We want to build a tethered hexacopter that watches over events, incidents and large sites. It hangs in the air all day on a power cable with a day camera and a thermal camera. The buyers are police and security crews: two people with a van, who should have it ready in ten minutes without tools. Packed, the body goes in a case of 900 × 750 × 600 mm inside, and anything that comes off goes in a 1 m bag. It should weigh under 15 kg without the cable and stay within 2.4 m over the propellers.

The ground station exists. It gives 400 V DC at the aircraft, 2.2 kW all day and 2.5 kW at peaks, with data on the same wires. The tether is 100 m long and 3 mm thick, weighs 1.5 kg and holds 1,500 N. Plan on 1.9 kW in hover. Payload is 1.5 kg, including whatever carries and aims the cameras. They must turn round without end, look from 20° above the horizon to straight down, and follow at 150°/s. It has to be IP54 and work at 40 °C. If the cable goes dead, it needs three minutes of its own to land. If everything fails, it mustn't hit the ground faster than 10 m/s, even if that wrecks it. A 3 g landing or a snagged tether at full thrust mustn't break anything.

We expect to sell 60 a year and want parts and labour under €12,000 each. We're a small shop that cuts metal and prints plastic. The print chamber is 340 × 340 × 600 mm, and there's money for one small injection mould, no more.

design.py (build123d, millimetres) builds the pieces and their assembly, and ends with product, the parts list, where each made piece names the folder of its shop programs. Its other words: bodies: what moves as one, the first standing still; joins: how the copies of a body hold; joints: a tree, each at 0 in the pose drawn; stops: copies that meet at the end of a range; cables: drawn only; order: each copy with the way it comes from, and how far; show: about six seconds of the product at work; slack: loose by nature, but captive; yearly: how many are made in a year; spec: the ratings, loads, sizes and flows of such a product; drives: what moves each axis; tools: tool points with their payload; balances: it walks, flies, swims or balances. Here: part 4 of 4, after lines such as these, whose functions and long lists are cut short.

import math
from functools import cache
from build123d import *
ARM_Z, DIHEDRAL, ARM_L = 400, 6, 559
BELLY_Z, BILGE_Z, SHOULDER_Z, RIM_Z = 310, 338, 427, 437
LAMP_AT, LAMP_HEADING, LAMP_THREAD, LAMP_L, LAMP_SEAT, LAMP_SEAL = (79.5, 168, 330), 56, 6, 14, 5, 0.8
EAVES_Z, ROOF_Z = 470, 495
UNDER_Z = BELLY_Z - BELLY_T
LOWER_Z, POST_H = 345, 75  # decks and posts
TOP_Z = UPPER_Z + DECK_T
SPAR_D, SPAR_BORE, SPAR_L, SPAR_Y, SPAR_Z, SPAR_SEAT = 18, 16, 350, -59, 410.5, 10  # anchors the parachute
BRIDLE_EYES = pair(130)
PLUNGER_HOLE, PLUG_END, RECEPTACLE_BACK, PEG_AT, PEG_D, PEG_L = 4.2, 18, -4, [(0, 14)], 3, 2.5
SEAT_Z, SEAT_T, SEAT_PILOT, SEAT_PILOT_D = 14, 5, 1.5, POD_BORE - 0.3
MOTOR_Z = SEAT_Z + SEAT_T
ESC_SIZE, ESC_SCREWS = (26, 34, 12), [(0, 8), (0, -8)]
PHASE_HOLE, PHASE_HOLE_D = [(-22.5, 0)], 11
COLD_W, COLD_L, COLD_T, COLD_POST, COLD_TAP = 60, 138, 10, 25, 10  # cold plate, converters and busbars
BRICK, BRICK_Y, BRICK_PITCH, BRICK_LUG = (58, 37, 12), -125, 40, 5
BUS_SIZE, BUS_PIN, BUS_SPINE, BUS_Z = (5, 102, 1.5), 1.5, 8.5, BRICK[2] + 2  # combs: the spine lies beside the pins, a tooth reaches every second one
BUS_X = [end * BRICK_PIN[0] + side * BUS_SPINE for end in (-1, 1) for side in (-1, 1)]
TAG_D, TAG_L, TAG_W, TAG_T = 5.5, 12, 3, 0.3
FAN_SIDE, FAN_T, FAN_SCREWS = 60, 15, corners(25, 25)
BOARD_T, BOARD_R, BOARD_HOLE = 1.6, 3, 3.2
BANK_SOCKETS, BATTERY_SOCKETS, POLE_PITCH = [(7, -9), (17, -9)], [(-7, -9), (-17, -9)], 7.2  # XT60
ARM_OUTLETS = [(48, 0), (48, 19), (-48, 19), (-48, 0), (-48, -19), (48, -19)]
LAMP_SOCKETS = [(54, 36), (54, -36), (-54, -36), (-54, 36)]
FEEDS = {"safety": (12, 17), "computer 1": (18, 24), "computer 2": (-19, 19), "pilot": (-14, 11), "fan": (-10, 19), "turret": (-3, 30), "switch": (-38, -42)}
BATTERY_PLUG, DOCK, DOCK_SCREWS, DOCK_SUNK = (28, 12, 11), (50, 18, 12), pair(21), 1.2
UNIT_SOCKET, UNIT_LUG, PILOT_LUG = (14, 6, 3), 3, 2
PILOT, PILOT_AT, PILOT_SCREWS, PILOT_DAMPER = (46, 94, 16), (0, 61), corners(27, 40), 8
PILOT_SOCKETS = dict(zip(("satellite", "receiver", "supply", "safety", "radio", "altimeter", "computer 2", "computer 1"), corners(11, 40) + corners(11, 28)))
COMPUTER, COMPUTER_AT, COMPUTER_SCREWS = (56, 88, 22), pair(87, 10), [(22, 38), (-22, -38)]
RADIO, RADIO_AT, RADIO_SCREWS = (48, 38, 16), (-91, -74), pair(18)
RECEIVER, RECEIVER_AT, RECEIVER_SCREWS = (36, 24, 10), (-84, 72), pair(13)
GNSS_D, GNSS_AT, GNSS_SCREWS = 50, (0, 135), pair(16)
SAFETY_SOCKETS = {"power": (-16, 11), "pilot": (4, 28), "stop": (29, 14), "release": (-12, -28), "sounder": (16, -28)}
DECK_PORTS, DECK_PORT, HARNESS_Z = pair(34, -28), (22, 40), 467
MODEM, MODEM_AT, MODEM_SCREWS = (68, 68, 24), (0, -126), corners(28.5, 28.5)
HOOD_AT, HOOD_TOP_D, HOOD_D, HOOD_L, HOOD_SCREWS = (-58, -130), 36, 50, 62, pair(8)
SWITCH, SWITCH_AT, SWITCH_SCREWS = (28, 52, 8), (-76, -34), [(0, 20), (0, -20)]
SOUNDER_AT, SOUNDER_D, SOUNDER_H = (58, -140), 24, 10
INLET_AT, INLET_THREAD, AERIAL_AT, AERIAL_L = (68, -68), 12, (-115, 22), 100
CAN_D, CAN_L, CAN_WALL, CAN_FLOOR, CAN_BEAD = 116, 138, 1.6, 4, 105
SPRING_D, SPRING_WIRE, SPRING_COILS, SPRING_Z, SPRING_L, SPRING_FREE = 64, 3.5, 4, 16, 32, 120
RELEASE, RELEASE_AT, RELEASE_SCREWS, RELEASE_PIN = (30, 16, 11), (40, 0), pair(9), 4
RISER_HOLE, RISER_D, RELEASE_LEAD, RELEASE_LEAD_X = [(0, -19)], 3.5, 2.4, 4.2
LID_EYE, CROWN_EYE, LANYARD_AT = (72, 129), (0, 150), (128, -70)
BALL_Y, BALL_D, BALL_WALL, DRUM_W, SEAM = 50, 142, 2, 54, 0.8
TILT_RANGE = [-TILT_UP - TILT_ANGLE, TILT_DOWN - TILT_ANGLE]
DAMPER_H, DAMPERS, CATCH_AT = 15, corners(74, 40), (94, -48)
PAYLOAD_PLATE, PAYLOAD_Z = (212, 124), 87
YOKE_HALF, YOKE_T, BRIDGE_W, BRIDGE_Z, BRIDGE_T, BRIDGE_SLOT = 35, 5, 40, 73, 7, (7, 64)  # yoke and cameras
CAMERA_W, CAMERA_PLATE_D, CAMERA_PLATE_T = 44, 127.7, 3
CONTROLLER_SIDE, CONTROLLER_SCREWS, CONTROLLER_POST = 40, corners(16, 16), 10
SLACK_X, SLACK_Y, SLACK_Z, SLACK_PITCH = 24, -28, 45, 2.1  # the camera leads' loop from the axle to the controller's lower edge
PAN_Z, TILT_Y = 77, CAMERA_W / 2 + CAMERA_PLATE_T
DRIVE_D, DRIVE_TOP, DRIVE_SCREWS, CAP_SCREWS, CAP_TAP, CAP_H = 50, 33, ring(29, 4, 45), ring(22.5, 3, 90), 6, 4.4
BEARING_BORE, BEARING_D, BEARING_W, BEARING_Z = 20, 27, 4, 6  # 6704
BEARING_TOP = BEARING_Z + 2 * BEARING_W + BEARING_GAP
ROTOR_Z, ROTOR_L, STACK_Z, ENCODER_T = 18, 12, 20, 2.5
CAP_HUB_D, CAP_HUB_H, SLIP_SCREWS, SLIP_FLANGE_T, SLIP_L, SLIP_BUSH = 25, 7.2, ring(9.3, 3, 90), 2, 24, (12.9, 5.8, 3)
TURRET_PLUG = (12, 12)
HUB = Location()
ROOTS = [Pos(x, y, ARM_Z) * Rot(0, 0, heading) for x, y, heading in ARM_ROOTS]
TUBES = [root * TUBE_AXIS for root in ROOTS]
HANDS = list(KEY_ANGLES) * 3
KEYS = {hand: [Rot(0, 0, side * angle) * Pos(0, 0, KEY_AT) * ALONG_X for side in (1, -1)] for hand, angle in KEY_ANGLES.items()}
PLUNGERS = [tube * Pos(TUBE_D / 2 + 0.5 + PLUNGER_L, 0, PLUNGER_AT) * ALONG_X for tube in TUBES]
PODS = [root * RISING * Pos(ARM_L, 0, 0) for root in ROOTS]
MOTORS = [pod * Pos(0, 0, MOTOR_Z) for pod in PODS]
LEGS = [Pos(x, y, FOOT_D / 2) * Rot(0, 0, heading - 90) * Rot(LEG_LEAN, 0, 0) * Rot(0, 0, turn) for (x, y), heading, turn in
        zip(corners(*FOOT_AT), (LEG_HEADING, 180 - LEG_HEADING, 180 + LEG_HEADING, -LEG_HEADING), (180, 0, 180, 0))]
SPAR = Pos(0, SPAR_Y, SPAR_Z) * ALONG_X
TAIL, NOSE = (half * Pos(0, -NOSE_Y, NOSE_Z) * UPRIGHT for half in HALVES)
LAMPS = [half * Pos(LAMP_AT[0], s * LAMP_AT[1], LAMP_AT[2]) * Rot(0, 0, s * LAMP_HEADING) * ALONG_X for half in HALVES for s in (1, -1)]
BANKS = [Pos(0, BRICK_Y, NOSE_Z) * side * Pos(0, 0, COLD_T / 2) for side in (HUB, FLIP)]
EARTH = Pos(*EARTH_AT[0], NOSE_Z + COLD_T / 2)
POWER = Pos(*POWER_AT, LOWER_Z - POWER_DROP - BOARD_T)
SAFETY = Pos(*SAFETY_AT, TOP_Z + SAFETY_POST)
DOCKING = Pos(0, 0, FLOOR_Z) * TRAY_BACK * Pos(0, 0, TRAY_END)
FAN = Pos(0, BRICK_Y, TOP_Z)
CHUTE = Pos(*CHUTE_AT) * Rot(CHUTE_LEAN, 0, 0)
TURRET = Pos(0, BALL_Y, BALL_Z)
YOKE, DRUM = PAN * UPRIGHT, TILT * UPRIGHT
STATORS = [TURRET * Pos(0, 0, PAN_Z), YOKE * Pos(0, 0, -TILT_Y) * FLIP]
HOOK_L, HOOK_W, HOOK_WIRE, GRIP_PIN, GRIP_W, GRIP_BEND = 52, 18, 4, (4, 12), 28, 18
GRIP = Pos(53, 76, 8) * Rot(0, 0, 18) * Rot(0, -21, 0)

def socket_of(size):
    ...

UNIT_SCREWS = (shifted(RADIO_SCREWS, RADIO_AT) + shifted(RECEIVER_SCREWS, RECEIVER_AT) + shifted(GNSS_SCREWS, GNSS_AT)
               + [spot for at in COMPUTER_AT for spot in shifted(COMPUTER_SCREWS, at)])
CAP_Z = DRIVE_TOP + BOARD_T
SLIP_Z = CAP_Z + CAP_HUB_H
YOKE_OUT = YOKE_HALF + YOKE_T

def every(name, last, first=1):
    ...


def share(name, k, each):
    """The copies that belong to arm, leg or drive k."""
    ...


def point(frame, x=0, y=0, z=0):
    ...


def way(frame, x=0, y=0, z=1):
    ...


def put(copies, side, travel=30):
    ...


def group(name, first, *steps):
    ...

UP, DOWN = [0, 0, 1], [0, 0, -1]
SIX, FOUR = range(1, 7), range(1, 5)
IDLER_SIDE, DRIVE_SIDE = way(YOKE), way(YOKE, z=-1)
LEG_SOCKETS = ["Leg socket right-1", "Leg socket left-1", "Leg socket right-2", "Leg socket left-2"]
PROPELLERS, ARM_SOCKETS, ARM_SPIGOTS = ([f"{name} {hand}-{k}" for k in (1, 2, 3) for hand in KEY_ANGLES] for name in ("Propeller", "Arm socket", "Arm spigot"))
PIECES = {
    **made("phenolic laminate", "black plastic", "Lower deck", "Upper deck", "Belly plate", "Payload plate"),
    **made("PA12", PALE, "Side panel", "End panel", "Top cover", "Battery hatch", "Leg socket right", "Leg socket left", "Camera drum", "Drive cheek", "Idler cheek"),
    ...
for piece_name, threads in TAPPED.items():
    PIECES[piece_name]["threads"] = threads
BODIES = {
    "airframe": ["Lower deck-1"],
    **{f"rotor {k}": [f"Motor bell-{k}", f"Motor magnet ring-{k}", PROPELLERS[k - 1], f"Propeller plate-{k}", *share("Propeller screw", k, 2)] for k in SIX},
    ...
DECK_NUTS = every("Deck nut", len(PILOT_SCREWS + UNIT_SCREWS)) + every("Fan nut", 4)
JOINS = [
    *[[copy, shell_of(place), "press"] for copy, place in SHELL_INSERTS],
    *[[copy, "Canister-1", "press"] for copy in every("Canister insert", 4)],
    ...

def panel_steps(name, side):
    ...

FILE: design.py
def brace_steps(k):
    tube, root, plunger = TUBES[k - 1], ROOTS[k - 1], way(PLUNGERS[k - 1])
    return [{"group": f"plunger {k}", "steps": [{"put": [f"Plunger body-{k}", f"Plunger knob-{k}"]}, put(f"Plunger nut-{k}", [-v for v in plunger])]},
            group(f"socket {k}", ARM_SOCKETS[k - 1], *[put(copy, way(tube * key), 10) for copy, key in zip(share("Key pin", k, 2), KEYS[HANDS[k - 1]])],
                  put(f"Arm receptacle-{k}", way(tube, z=-1))),
            put(f"Ring gasket-{k}", way(tube)), put(f"@socket {k}", way(tube)), put(share("Socket screw", k, 4), way(tube), 90),
            group(f"brace {k}", f"Brace-{k}", put(f"Brace cap-{k}", UP)), put(f"@brace {k}", way(tube), 85),
            *[put(share(name, k, 2), way(root, 1, 0, 0)) for name in ("Brace washer", "Brace screw")]]


def arm_steps(k):
    tube, pod = TUBES[k - 1], PODS[k - 1]
    up, down, out, back = way(pod), way(pod, z=-1), way(tube), way(tube, z=-1)
    motor = [f"Motor {name}-{k}" for name in ("base", "windings", "bell", "magnet ring")] + share("Motor bearing", k, 2)
    return [group(f"motor {k}", f"Motor seat-{k}", put(motor, up), put(share("Motor screw", k, 4), down), put(f"Phase bush-{k}", down),
                  put(f"Speed controller-{k}", down), put(share("Controller screw", k, 2), down)),
            group(f"arm {k}", f"Arm tube-{k}", put(ARM_SPIGOTS[k - 1], back, 50), put(f"Arm seal-{k}", back, 55), put(f"Arm plug-{k}", back),
                  put(f"Motor pod-{k}", out, 70), put(share("Arm pin", k, 3), up), put(share("Clamp screw", k, 2), up), put(share("Clamp nut", k, 2), down),
                  put(share("Pod sleeve", k, 3), down, 35), put(f"@motor {k}", up), put(f"Pod cover-{k}", down),
                  put(share("Pod washer", k, 3), down), put(share("Pod screw", k, 3), down, 40)),
            put(f"@arm {k}", out, 190), put(f"@plunger {k}", down, 12),
            put(PROPELLERS[k - 1], up), put(f"Propeller plate-{k}", up), put(share("Propeller screw", k, 2), up)]


def leg_steps(k):
    up, down = way(LEGS[k - 1]), way(LEGS[k - 1], z=-1)
    return [group(f"leg {k}", f"Foot holder-{k}", put(f"Foot-{k}", down), put(f"Foot strip-{k}", way(LEGS[k - 1], 1, 0, 0), 55),
                  put(share("Foot screw", k, 2), up), put(f"Leg tube-{k}", up, 35), put(f"Leg ferrule-{k}", up, 35), put(f"Snap button-{k}", up, 45)),
            put(f"@leg {k}", down, 50)]


def drive_group(k):
    top, front = way(STATORS[k - 1]), way(STATORS[k - 1], z=-1)
    first, second = (put([f"Bearing outer ring-{n}", f"Bearing inner ring-{n}"], top) for n in (2 * k - 1, 2 * k))
    return group(f"drive {k}", f"Drive housing-{k}", first, put([f"Outer spacer-{k}", f"Inner spacer-{k}"], top), second,
                 put(f"Drive shaft-{k}", front, 40), put(f"Rotor spacer-{k}", top), put([f"Drive stator-{k}", f"Drive rotor-{k}"], top),
                 *[put(f"{name}-{k}", top) for name in ("Encoder ring", "Ring nut", "Encoder board", "Drive cap")], put(share("Cap screw", k, 3), top))


ORDER = [
    {"put": ["Lower deck-1"]}, put(every("Root post", 6), UP), put(every("Post screw", 12) + every("Side screw", 4), DOWN),
    put(every("Deck spacer", 4), UP), put(every("Deck screw", 4), DOWN), put(every("Bridle spacer", 2), DOWN), put(every("Bridle screw", 2), UP),
    group("tray", "Battery tray-1", put("Battery dock-1", way(TAIL)), put(every("Dock screw", 2), way(NOSE), 200),
          {"put": share("Battery pad", 2, 2), "path": [[0, 0, -10], [0, 130, 0]]}),
    put("@tray", UP), put(every("Tray screw", 4), DOWN), put(every("Tray nut", 4), UP),
    group("converter bank", "Cold plate-1", put("Earth tag-1", UP), put("Earth screw-1", UP),
          *[put(share(name, k, each), side) for k, side in ((1, UP), (2, DOWN))
            for name, each in (("Heat pipe", 2), ("Converter", 3), ("Converter screw", 6), ("Busbar", 4), ("Bus guard", 1))]),
    put(every("Bank spacer", 2), UP), put("@converter bank", UP), put(every("Bank screw", 2), DOWN, 40),
    put(every("Power spacer", 4), DOWN), put(every("Power screw", 8, 5), UP), put("Power board-1", DOWN), put(every("Power screw", 4), DOWN),
    group("avionics deck", "Upper deck-1", put(DECK_NUTS, DOWN), put(["Fan frame-1", "Fan rotor-1"], UP), put(every("Fan screw", 4), UP),
          put(every("Pilot damper", 4), UP), put("Flight controller-1", UP), put(every("Pilot screw", 4), UP),
          put([*every("Companion computer", 2), "Radio-1", "Receiver-1", "Satellite antenna-1"], UP), put(every("Unit screw", len(UNIT_SCREWS)), UP),
          put(every("Safety spacer", 4), UP), put(every("Safety screw", 4), DOWN), put("Safety board-1", UP), put(every("Safety screw", 8, 5), UP)),
    put("@avionics deck", UP), put(every("Post screw", 24, 13), UP), put(every("Deck screw", 8, 5), UP),
    *panel_steps("Side panel-1", [1, 0, 0]), put("Riser spar-1", [-1, 0, 0], SPAR_L + 20), *panel_steps("Side panel-2", [-1, 0, 0]),
    *panel_steps("End panel-1", way(NOSE)), *panel_steps("End panel-2", way(TAIL)), put(every("Lug screw", 4), UP, 100),
    put("Window gasket-1", way(NOSE)), put("Window gasket-2", way(TAIL)), put("Belly gasket-1", DOWN),
    *[step for k in SIX for step in brace_steps(k)],
    put("Heat sink-1", way(TAIL)), put(every("Cold plate screw", 2) + every("Sink screw", 4), way(TAIL), 60),
    put(LEG_SOCKETS, DOWN, 40), put(every("Leg washer", 8), DOWN, 50), put(every("Leg screw", 8), DOWN, 50),
    group("belly", "Belly plate-1", put(["Tether modem-1", "Sounder-1"], UP), put(every("Modem screw", 4), DOWN),
          put("Altimeter hood-1", DOWN), put("Altimeter-1", DOWN, 65), put(every("Hood screw", 2), UP),
          put(["Main switch-1", "Tether inlet-1", "Aerial-1"], DOWN), put([*every("Switch screw", 2), "Inlet nut-1", "Aerial nut-1"], UP),
          put(every("Payload damper", 4), DOWN), put(every("Damper nut", 4), UP), put("Pan diaphragm-1", UP),
          put("Diaphragm ring-1", UP), put(every("Diaphragm screw", 4), DOWN)),
    put("@belly", DOWN, 60), put(every("Belly screw", 8) + every("Eye bolt", 2), DOWN),
    drive_group(1), drive_group(2),
    group("drum", "Camera drum-1", put(every("Drum insert", 3), DRIVE_SIDE), put(every("Axle insert", 3), IDLER_SIDE),
          put(["Day window-1", "Thermal window-1"], way(DRUM, 1, 0, 0)), put("Idler axle-1", IDLER_SIDE), put([*every("Axle screw", 3), "Axle bush-1"], IDLER_SIDE)),
    {"group": "slip ring", "steps": [{"put": ["Slip ring case-1", "Slip ring rotor-1"]}, put("Slip ring bush-1", DOWN), put("Turret plug-1", UP)]},
    group("pan head", "Yoke bridge-1", put("@drive 1", UP), put(every("Bridge screw", 4), DOWN), put("@slip ring", UP), put(every("Slip ring screw", 3), UP)),
    group("idler", "Idler yoke-1", put(["Idler cushion-1", "Stop pin-1"], DRIVE_SIDE), put(["Bearing outer ring-5", "Bearing inner ring-5"], DRIVE_SIDE),
          put(every("Turret spacer", 4), IDLER_SIDE), put("Turret controller-1", IDLER_SIDE), put(every("Turret screw", 4), IDLER_SIDE)),
    group("turret", "Camera plate-1", put("@drive 2", DRIVE_SIDE), put(every("Output screw", 4), IDLER_SIDE),
          put(["Day camera-1", "Thermal camera-1", "Gyro-1"], IDLER_SIDE), put(every("Camera screw", 6), DRIVE_SIDE),
          put("@drum", IDLER_SIDE, 55), put(every("Drum screw", 3), DRIVE_SIDE), put("Drive yoke-1", DRIVE_SIDE, 35), put(every("Tilt screw", 4), DRIVE_SIDE),
          put("@pan head", UP), put(every("Yoke screw", 2), DRIVE_SIDE), put("@idler", IDLER_SIDE), put(every("Yoke screw", 4, 3), IDLER_SIDE),
          put("Drive cheek-1", DRIVE_SIDE, 45), put(every("Cheek screw", 3), DRIVE_SIDE), put("Idler cheek-1", IDLER_SIDE, 45), put(every("Cheek screw", 6, 4), IDLER_SIDE),
          group("shroud", "Pan shroud-1", put(every("Shroud insert", 3), UP)), put("@shroud", UP, 70),
          put("Payload plate-1", UP, 40), put(every("Pan screw", 4) + every("Shroud screw", 3), UP),
          put(every("Hoop foot", 2), DOWN), put(every("Hoop screw", 4), DOWN), put(every("Hoop nut", 4), UP), put("Guard hoop-1", DOWN)),
    # The turret's leads are drawn out through the diaphragm and plugged in below the belly
    put("@turret", DOWN, 40), put(every("Damper washer", 4), DOWN), put(every("Damper nut", 8, 5), DOWN),
    put("Battery-1", way(NOSE), 215), group("hatch", "Battery hatch-1", put(every("Battery pad", 2), way(TAIL))), put("@hatch", way(NOSE)), put(every("Hatch screw", 4), way(NOSE)),
    group("piston", "Ejector piston-1", put("Stem bush-1", [1, 0, 0], 12)),
    group("parachute", "Canister-1", put(every("Canister insert", 4), way(CHUTE, z=-1)),
          *[{"put": [f"Latch bush-{k}"], "path": [[x, 0, 0], way(CHUTE, z=CAN_L)]} for k, x in ((1, 8), (2, -8))],
          put("Ejector spring-1", way(CHUTE), CAN_L), put("@piston", way(CHUTE), CAN_L), put("Release-1", [1, 0, 0], 75),
          put(every("Release screw", 2), way(CHUTE, z=-1)), put("Canopy-1", way(CHUTE), CAN_L), put("Canister lid-1", way(CHUTE), 45)),
    group("cover", "Top cover-1", put("Cover gasket-1", DOWN), put("Vent-1", UP), put("Vent nut-1", DOWN, 60),
          put("Riser gasket-1", way(CHUTE), 70), put("@parachute", way(CHUTE), 60),
          put(every("Sealing washer", 12, 9), way(CHUTE, z=-1), 65), put(every("Canister screw", 4), way(CHUTE, z=-1), 65)),
    put("@cover", UP, 60), put(every("Sealing washer", 8), UP, 200), put(every("Cover screw", 8), UP, 200),
    *[step for k in FOUR for step in leg_steps(k)],
    *[step for k in SIX for step in arm_steps(k)],
    group("tether", "Tether grip-1", put("Snap hook-1", way(GRIP), 60), put("Hook pin-1", way(GRIP, -1, 0, 0))), put("@tether", [0, 1, 0]),
]


def stops(body, frame, *points):
    return [(body, Vector(point(frame, *p))) for p in points]


def cable(d, route, finish="black rubber", bend=5):
    """Follows a list of stops; each corner is rounded to so many diameters, as far as there is room."""
    bodies, points = zip(*route)
    legs = [b - a for a, b in zip(points, points[1:])]
    room = [leg.length * (0.48 if 0 < k < len(legs) - 1 else 0.98) for k, leg in enumerate(legs)]
    through = [(bodies[0], points[0], legs[0])]
    for k, (before, after) in enumerate(zip(legs, legs[1:]), 1):
        back = min(bend * d * math.tan(math.radians(before.get_angle(after)) / 2), room[k - 1], room[k])
        through += [(bodies[k], points[k] - before.normalized() * back, before), (bodies[k], points[k] + after.normalized() * back, after)]
    through.append((bodies[-1], points[-1], legs[-1]))
    return {"d": d, "finish": finish, "through": [[body, list(at), list(leg.normalized())] for body, at, leg in through]}


def spliced(first, *more):
    return first | {"through": first["through"] + [stop for run in more for stop in run["through"][1:]]}


def lead(d, *points, on=HUB, **more):
    return cable(d, stops("airframe", on, *points), **more)


def rise(socket, z=HARNESS_Z):
    """Out of an upright socket, up to the height at which the lead runs."""
    return [socket, (*socket[:2], z)]


def drop(socket, z=HARNESS_Z):
    return rise(socket, z)[::-1]


def on_power(spot, x=0, y=0):
    return point(POWER, spot[0] + x, spot[1] + y, BOARD_T)


def on_safety(name):
    return point(SAFETY, *SAFETY_SOCKETS[name], BOARD_T)


def on_pilot(name, x=0):
    return point(Pos(*PILOT_AT, TOP_Z + PILOT_DAMPER) * Pos(x, 0), *PILOT_SOCKETS[name], PILOT[2] + UNIT_SOCKET[2])


def on_unit(size, at, x=0):
    return point(Pos(*at, TOP_Z), x, socket_of(size)[1], size[2] + UNIT_SOCKET[2])


def on_modem(x):
    return point(Pos(*MODEM_AT, BELLY_Z), x, -socket_of(MODEM)[1], MODEM[2] + UNIT_SOCKET[2])


def to_port(feed, x, y, z=HARNESS_Z):
    """From a socket of the power board up through both decks."""
    return [*rise(on_power(FEEDS[feed]), 326), (x, y, LOWER_Z), (x, y, z)]


def turret_loop(side):
    return [(36 * side, 130, TURRET_RUN), (2 * side, 130, TURRET_RUN), (2 * side, BALL_Y + TURRET_PLUG[0] / 2, TURRET_RUN)]


def camera_lead(x, y, lane, *inside):
    """Lies slack round one of the controller's spacers, where it takes the tilt's twist, and enters the drum by the idler axle."""
    out, low, z = SLACK_X + lane, SLACK_Y - lane, CONTROLLER_Z + 1
    loop = stops("yoke", YOKE, (-lane, -18.5, z), (-lane, low, z), (out, low, z), (out, lane, SLACK_Z))
    return cable(2, loop + stops("yoke", DRUM, (x, y, SLACK_Z - x)) + stops("camera", DRUM, (x, y, 8), *inside), finish=GREY, bend=3.5)


def arm_feed(outlet, tube):
    x, y, z = on_power(outlet)
    side = math.copysign(1, x)
    return lead(5, (x, y, z + 2.6), (88 * side, y, z + 2.6), (104 * side, y, 366), point(tube, z=-52), point(tube, z=RECEPTACLE_BACK))


RED, ORANGE, GREY = "red plastic", "orange plastic", "grey plastic"
BUS_END, BUS_UP, BUS_DOWN = BRICK_Y + BUS_SIZE[1] / 2, *[point(bank, z=BUS_Z + BUS_SIZE[2] / 2)[2] for bank in BANKS]
POLES, PINS = [(-POLE_PITCH / 2, "black rubber"), (POLE_PITCH / 2, RED)], [(-1, RED), (1, "black rubber")]
BILGE_RUN, TURRET_RUN = 336, point(STATORS[0], z=SLIP_Z + SLIP_FLANGE_T + 9)[2]
SLOT_RUN, SIDE_RUN, CONTROLLER_Z = BRIDGE_Z + 1.5, (DRUM_W / 2 + YOKE_HALF) / 2, YOKE_OUT + CONTROLLER_POST - 3
HITCH_R = (SPAR_D + RISER_D) / 2 + 0.2
HOOK_TOP = stops("tether end", GRIP, (0, 0, HOOK_L))
CHANNEL_X, CHANNEL_Z = GRIP_W + 2 - GRIP_BEND, GRIP_BEND - 2
CHANNEL = stops("tether end", GRIP, (85, 0, CHANNEL_Z), (GRIP_W + 3, 0, CHANNEL_Z), (CHANNEL_X, 0, CHANNEL_Z), (CHANNEL_X, 0, -3), (CHANNEL_X, 0, -11.4))

LINES = [
    # bridle: two legs of 325 mm, here slack; taut, they hold the hook under the middle and pass the ball with 20 mm to spare
    cable(2.5, stops("airframe", HUB, (*BRIDLE_EYES[0], UNDER_Z - 15), (58, -61, 34)) + HOOK_TOP, bend=60),
    cable(2.5, stops("airframe", HUB, (*BRIDLE_EYES[1], UNDER_Z - 15), (-27, 0, 72)) + HOOK_TOP, bend=40),
    # tether: slack loop from the inlet, round the grip's channel, and away to the ground station
    spliced(cable(3, stops("airframe", HUB, (*INLET_AT, UNDER_Z - 28), (*INLET_AT, 262), (40, -36, 180), (76, 10, 72), (165, 54, 66)) + CHANNEL[:2], bend=60),
            cable(3, CHANNEL[1:4], bend=GRIP_BEND / 3),
            cable(3, CHANNEL[3:] + stops("airframe", HUB, (70, 104, 1.7), (68, 150, 1.7), (106, 322, 1.7), (125, 430, 1.7)), bend=60)),
    lead(2.5, point(CHUTE, LID_EYE[0] + 4, 0, LID_EYE[1]), (120, -141, 582), (176, -130, 558), (*LANYARD_AT, EAVES_Z + 9), bend=30),  # lid lanyard
    lead(1.5, (0, -12, CAN_L), (0, -12, CROWN_EYE[1]), (0, 12, CROWN_EYE[1]), (0, 12, CAN_L), on=CHUTE, finish=ORANGE),  # the lid flies with the canopy
    lead(RISER_D, point(CHUTE, *RISER_HOLE[0], SPRING_Z + SPRING_L + 3), point(CHUTE, *RISER_HOLE[0], -24),  # riser
         *[(0, SPAR_Y + i * HITCH_R, SPAR_Z + j * HITCH_R) for i, j in ((1.1, -1), (-1, -1), (-1, 0.1))], finish=ORANGE),
    lead(1.5, (*BRIDLE_EYES[0], UNDER_Z - 13), point(TURRET, *CATCH_AT, PAYLOAD_Z + 9), point(TURRET, *CATCH_AT, PAYLOAD_Z)),  # catches the turret if its dampers tear
]
POWER_LEADS = [
    lead(4, (*INLET_AT, UNDER_Z + 12), (*INLET_AT, BILGE_RUN), (60, -108, 326), (MODEM[0] / 2, -108, 326), finish=ORANGE),
    # Leads to the belly plate and to the turret lie in loops, long enough to be plugged in with these 100 mm off
    lead(2.5, point(EARTH, TAG_L - 2, 0, 1.5), point(EARTH, 44.5, 0, 1.5), *drop((44.5, -120, 339), EARTH.position.Z + 1.5), (100, -112, 339), (100, -92, 330),
         (76, -92, 319), (76, -118, 319), (MODEM[0] / 2, -118, 319), finish="green plastic"),  # earth
    *[lead(2, *rise(on_modem(pin), 345), (pin, -150 + pin, 345), (16 - pin, -150 + pin, 345), (16 - pin, -104, 351), (pin, -84, 352), (pin, pin - 62.4, 353),
           (x, pin - 62.4, BUS_DOWN - 1), (x, BUS_END, BUS_DOWN - 1), finish=ORANGE) for pin, x in zip((-1, -5), BUS_X)],
    *[lead(2, (x, BUS_END, BUS_DOWN + 1), (x, y, BUS_DOWN + 1), (-48, y, BUS_DOWN + 1), (-48, y, BUS_UP), (x, y, BUS_UP), (x, BUS_END, BUS_UP), finish=ORANGE)
      for x, y in zip(BUS_X, (-67, -64))],
    *[lead(4, (x, BUS_END, z), *[(x, on_power(socket, y=pin)[1] - 20 * (z == BUS_DOWN), z)] * (x > COLD_W / 2), *drop(on_power(socket, y=pin), z), finish=colour)
      for z, socket in zip((BUS_UP, BUS_DOWN), BANK_SOCKETS) for x, (pin, colour) in zip(BUS_X[2:], POLES)],
    *[lead(4, point(DOCKING, socket[0], -pin, DOCK[2]), *drop(on_power(socket, y=pin), DOCKING.position.Z - pin), finish=colour)
      for socket in BATTERY_SOCKETS for pin, colour in POLES],
    *[arm_feed(outlet, tube) for outlet, tube in zip(ARM_OUTLETS, TUBES)],
    *[lead(5, (22 - ARM_L, 0, 0), (-40, 0, 0), (-24, 0, -8), (-6, 0, -8), (2, 0, SEAT_Z - ESC_SIZE[2]), on=pod) for pod in PODS],
    *[lead(3, (-ESC_SIZE[0] / 2, y, 4.5), (PHASE_HOLE[0][0], y, 4.5), (PHASE_HOLE[0][0], y, MOTOR_Z + 7.5), on=pod) for pod in PODS for y in (-3.05, 0, 3.05)],
    lead(3, *rise(on_power(FEEDS["switch"]), 331), (-38, -57.2, 331), (-112, -57.2, 331), (-112, SWITCH_AT[1], 331), *drop((*SWITCH_AT, UNDER_Z + 10), 331), finish=RED),
    *[lead(1.4, *rise(on_power(socket, y=pin), BILGE_RUN + pin), (1.3 * socket[0], on_power(socket)[1], BILGE_RUN + pin), point(lamp, -pin, 0, -34),
           point(lamp, -pin, 0, LAMP_SEAL - LAMP_L), finish=colour) for socket, lamp in zip(LAMP_SOCKETS, LAMPS) for pin, colour in PINS],
    *[lead(1.4, *to_port("fan", -29, -35, FAN.position.Z + 8), point(FAN, -16, FAN_SIDE / 2, 8), on=Pos(pin, 0), finish=colour) for pin, colour in PINS],
    lead(3.5, *rise(on_power(FEEDS["turret"]), TURRET_RUN), (36, 24, TURRET_RUN), *turret_loop(1), finish=RED),
    lead(3, *to_port("pilot", -29, -29), *drop(on_pilot("supply")), finish=RED),
    lead(4, *to_port("safety", 29, -29), *drop(on_safety("power")), finish=RED),
    *[lead(3, *to_port(f"computer {k}", math.copysign(31, at[0]), -22), *drop(on_unit(COMPUTER, at)), finish=RED) for k, at in enumerate(COMPUTER_AT, 1)],
]
SIGNAL_LEADS = [
    *[lead(3, *rise(on_pilot(name)), *drop(socket), finish=GREY) for name, socket in (
        ("safety", on_safety("pilot")), ("radio", on_unit(RADIO, RADIO_AT, 4)), ("receiver", on_unit(RECEIVER, RECEIVER_AT, 4)), ("satellite", (*GNSS_AT, TOP_Z + 15)),
        ("computer 1", on_unit(COMPUTER, COMPUTER_AT[0], -4)), ("computer 2", on_unit(COMPUTER, COMPUTER_AT[1], 4)))],
    lead(2, *rise(on_unit(RECEIVER, RECEIVER_AT, -4), 458), (-34, -8, 458), *drop(on_safety("stop"), 458), finish=GREY),
    lead(2, point(DOCKING, 18, 0, DOCK[2]), point(DOCKING, 18, 0, DOCK[2] + 8), *rise(point(DOCKING, 34, 0, DOCK[2] + 8), 462), *drop(on_pilot("supply", 4), 462), finish=GREY),
    lead(RELEASE_LEAD, *rise(on_safety("release"), 450), (40, -90, 446), *[point(CHUTE, RELEASE_LEAD_X, RISER_HOLE[0][1], z) for z in (-16, 14)],
         point(CHUTE, 18, -5.5, 9), point(CHUTE, RELEASE_AT[0] - RELEASE[0] / 2, -5.5, 9)),
    *[lead(1.4, *rise(point(SAFETY * Pos(pin, 0), *SAFETY_SOCKETS["sounder"], BOARD_T), 452), (136 + pin, -36, 452), (136 + pin, -36, 396), (82 + pin, -116, 380),
           (82 + pin, -116, BILGE_RUN), *drop((SOUNDER_AT[0] + 4 * pin, SOUNDER_AT[1], BELLY_Z + SOUNDER_H), 330), finish=colour) for pin, colour in PINS],
    *[lead(1.8, *rise(on_pilot("altimeter")), (-40, 40, 460), (-40, -20, 456), (-40, -20, 406), (-76, -36, 400), (-82, -116, 380), (-82, -116, 330),
           *drop((*HOOD_AT, UNDER_Z - 2.5), 326), on=Pos(pin, 0), finish=colour) for pin, colour in PINS],
    lead(2.5, *rise(on_unit(RADIO, RADIO_AT, -4), 456), (-134, -38, 456), (-134, -38, 400), *drop((*AERIAL_AT, UNDER_Z + 9), 370)),
    lead(3, *rise(on_modem(4), 348), (26, -104, 344), (26, -152, 340), (42, -152, 352), (42, -99, 352), (42, -99, 392), (40, -32, 392), (40, -32, HARNESS_Z),
         *drop(on_unit(COMPUTER, COMPUTER_AT[0], 4)), finish=GREY),
    lead(3, *turret_loop(-1)[::-1], (-78, 30, BILGE_RUN), (-78, 10, 385), (-40, -36, 400), (-40, -36, HARNESS_Z),
         *drop(on_unit(COMPUTER, COMPUTER_AT[1], -4)), finish=GREY),
]
TURRET_LEADS = [
    lead(2, (0, BALL_Y - TURRET_PLUG[0] / 2, TURRET_RUN), *drop(point(STATORS[0], 0, -21, CAP_Z), TURRET_RUN)),
    cable(2.5, stops("yoke", YOKE, (1.4, PAN_Z + SLIP_Z - SLIP_L, -2), (1.4, SLOT_RUN, -2), (1.4, SLOT_RUN, SIDE_RUN), (1.4, 56, SIDE_RUN),
                     (1.4, 42, YOKE_OUT + 4), (1.4, 18.5, CONTROLLER_Z + 1)), bend=3.2),
    cable(2, stops("yoke", YOKE, (-1.4, 18.5, CONTROLLER_Z + 1), (-1.4, 42, YOKE_OUT + 4), (-1.4, 56, SIDE_RUN), (-1.4, SLOT_RUN, SIDE_RUN),
                   (-1.4, SLOT_RUN, -SIDE_RUN), (-1.4, 56, -SIDE_RUN)) + stops("yoke", STATORS[1], (0, -29, CAP_Z + 1.1), (0, -18, CAP_Z + 1.1)), bend=3.2),
    *[cable(1.5, stops(body, drive, (4, -17, DRIVE_TOP), (4, -17, STACK_Z + 11.6)), finish="copper") for body, drive in zip(("airframe", "yoke"), STATORS)],
    camera_lead(0, 1.3, SLACK_PITCH, (-10, 6, -2)),
    camera_lead(1.2, -0.7, -SLACK_PITCH, (12, -6, -2)),
    camera_lead(-1.2, -0.7, 0, (-24, -0.7, 4), (-34, -21, 2), (-34, -21, 9 - CAMERA_W / 2)),
]


def spin(turns):
    return {f"rotor {k}": 360 * turns * (1 if k % 2 else -1) for k in SIX} | {"fan": 360 * turns}


product = {
    "name": "Tethered hexacopter surveillance drone",
    "yearly": 60,
    "pieces": PIECES,
    "bodies": BODIES,
    "joins": JOINS,

    "joints": [
        *[{"name": f"rotor {k}", "type": "hinge", "on": "airframe", "moves": f"rotor {k}", "at": point(motor), "axis": way(motor)} for k, motor in zip(SIX, MOTORS)],
        {"name": "pan", "type": "hinge", "on": "airframe", "moves": "yoke", "at": point(STATORS[0], z=(BEARING_Z + BEARING_TOP) / 2), "axis": UP},
        {"name": "tilt", "type": "hinge", "on": "yoke", "moves": "camera", "at": point(TURRET), "axis": DRIVE_SIDE, "range": TILT_RANGE},
        {"name": "fan", "type": "hinge", "on": "airframe", "moves": "fan", "at": point(FAN), "axis": UP},
        {"name": "tether swing", "type": "ball", "on": "airframe", "moves": "tether end", "at": point(GRIP, z=HOOK_L - 3), "axis": UP, "slack": True},
    ],
    "stops": [{"joint": "tilt", "at": at, "between": ["Camera drum-1", "Stop pin-1"]} for at in TILT_RANGE],
    "drives": [
        *[{"joint": f"rotor {k}", "by": [f"Motor windings-{k}", f"Motor magnet ring-{k}"], "rated": 0.7, "peak": 1.4, "speed": 33000} for k in SIX],
        # The drivers stop at 4 A in the windings, 2.1 A each from the turret's own 5 A rail; the motors alone would give 0.28 N m.
        *[{"joint": joint, "by": [f"Drive stator-{k}", f"Drive rotor-{k}"], "rated": 0.1, "peak": 0.15, "speed": 200} for k, joint in ((1, "pan"), (2, "tilt"))],
        {"joint": "fan", "by": ["Fan frame-1", "Fan rotor-1"], "rated": 0.002, "peak": 0.003, "speed": 25200},
    ],
    "tools": [{"on": "Payload plate-1", "at": point(TURRET), "payload_kg": 1.5}],  # the rating includes the turret itself
    "balances": True,  # it flies
    # Rails
    #   400 V, 5 A in hover, 6 A at the converters' current limit: tether, inlet, fused filter and modem, coated and guarded busbars, six converters.
    #   Earth: the tether's screen, the filter's case, and a wire to its own screw on the cold plate, which carries the heat sink.
    #   48 V, 40 A in hover, 114 A for seconds: each bank gives 24 A at most by an XT60 and an ideal diode; the floating battery gives the rest,
    #   or all of it, by its 150 A dock, four 6 mm2 wires and two XT60.
    #   12 V, 2.2 A peak; 12 V for the turret, 4.8 A peak; 5 V, 1.7 A: three 5 A regulators on the power board, each fused, behind the main switch.
    #   Reserve: 0.66 F at 11.6 V on the safety board, which has its own 5 V; 18 J down to 9 V, of which the release takes 5.
    # Loads
    #   Rotor motors, 19 A peak: soft-start switch, 20 A fuse, MR30 outlet, arm feed, blind-mate plug, lead in the tube, speed controller, three phase wires.
    #   The arms are dead until the safety board switches them on. No brakes or encoders.
    #   Pan and tilt motors and their encoders: each on its cartridge's driver board, from the turret controller; three ways of plug and slip ring carry each pole.
    #   Cameras and gyro: from the turret controller through the idler axle; video goes by the slip ring to computer 2, tether data to computer 1.
    #   Fan, four lamps and both computers: their own 12 V sockets on the power board.
    #   Flight controller: 5 V socket, with the voltages of bus and banks; a data lead from the battery's gauge. It lands the aircraft when a bank drops out.
    #   It feeds and reads the radio with its aerial, the receiver, the satellite antenna and the altimeter.
    #   Stop: the operator's button opens the receiver's loop to the safety board, or is sent with the flight controller's heartbeat. On a stop, a lost heartbeat
    #   or a lost supply that board cuts the six throttles and the arms' power; if armed for flight, it then sounds and fires the parachute.
    "cables": LINES + POWER_LEADS + SIGNAL_LEADS + TURRET_LEADS,
    "order": ORDER,
    "show": [
        {"move": spin(1), "light": True, "seconds": 1},
        {"move": spin(4) | {"pan": -90, "tilt": -45}, "seconds": 1.5, "steady": True},
        {"move": spin(8) | {"pan": 120, "tilt": 55}, "seconds": 2, "steady": True},
        {"move": spin(11) | {"pan": 360, "tilt": 0}, "seconds": 1.5, "steady": True},
    ],
    "spec": {"grams": 11500,
             "volts": 48, "watts": 1900,
             "ip": 54,  # the hub is gasketed; motors, pods, canister and camera ball drain instead, and their electrics are coated or potted
             "loads": [{"on": "Motor seat-1", "newtons": 56, "way": way(MOTORS[0])},  # a rotor's peak thrust
                       {"on": "Foot holder-1", "newtons": 97, "way": UP},  # landing at 3 g
                       {"on": "Eye bolt-1", "newtons": 115, "way": DOWN},  # tether snagged at full thrust
                       {"on": "Riser spar-1", "newtons": 645, "way": way(CHUTE), "at": point(SPAR)}]},  # canopy opening at 5 g
}
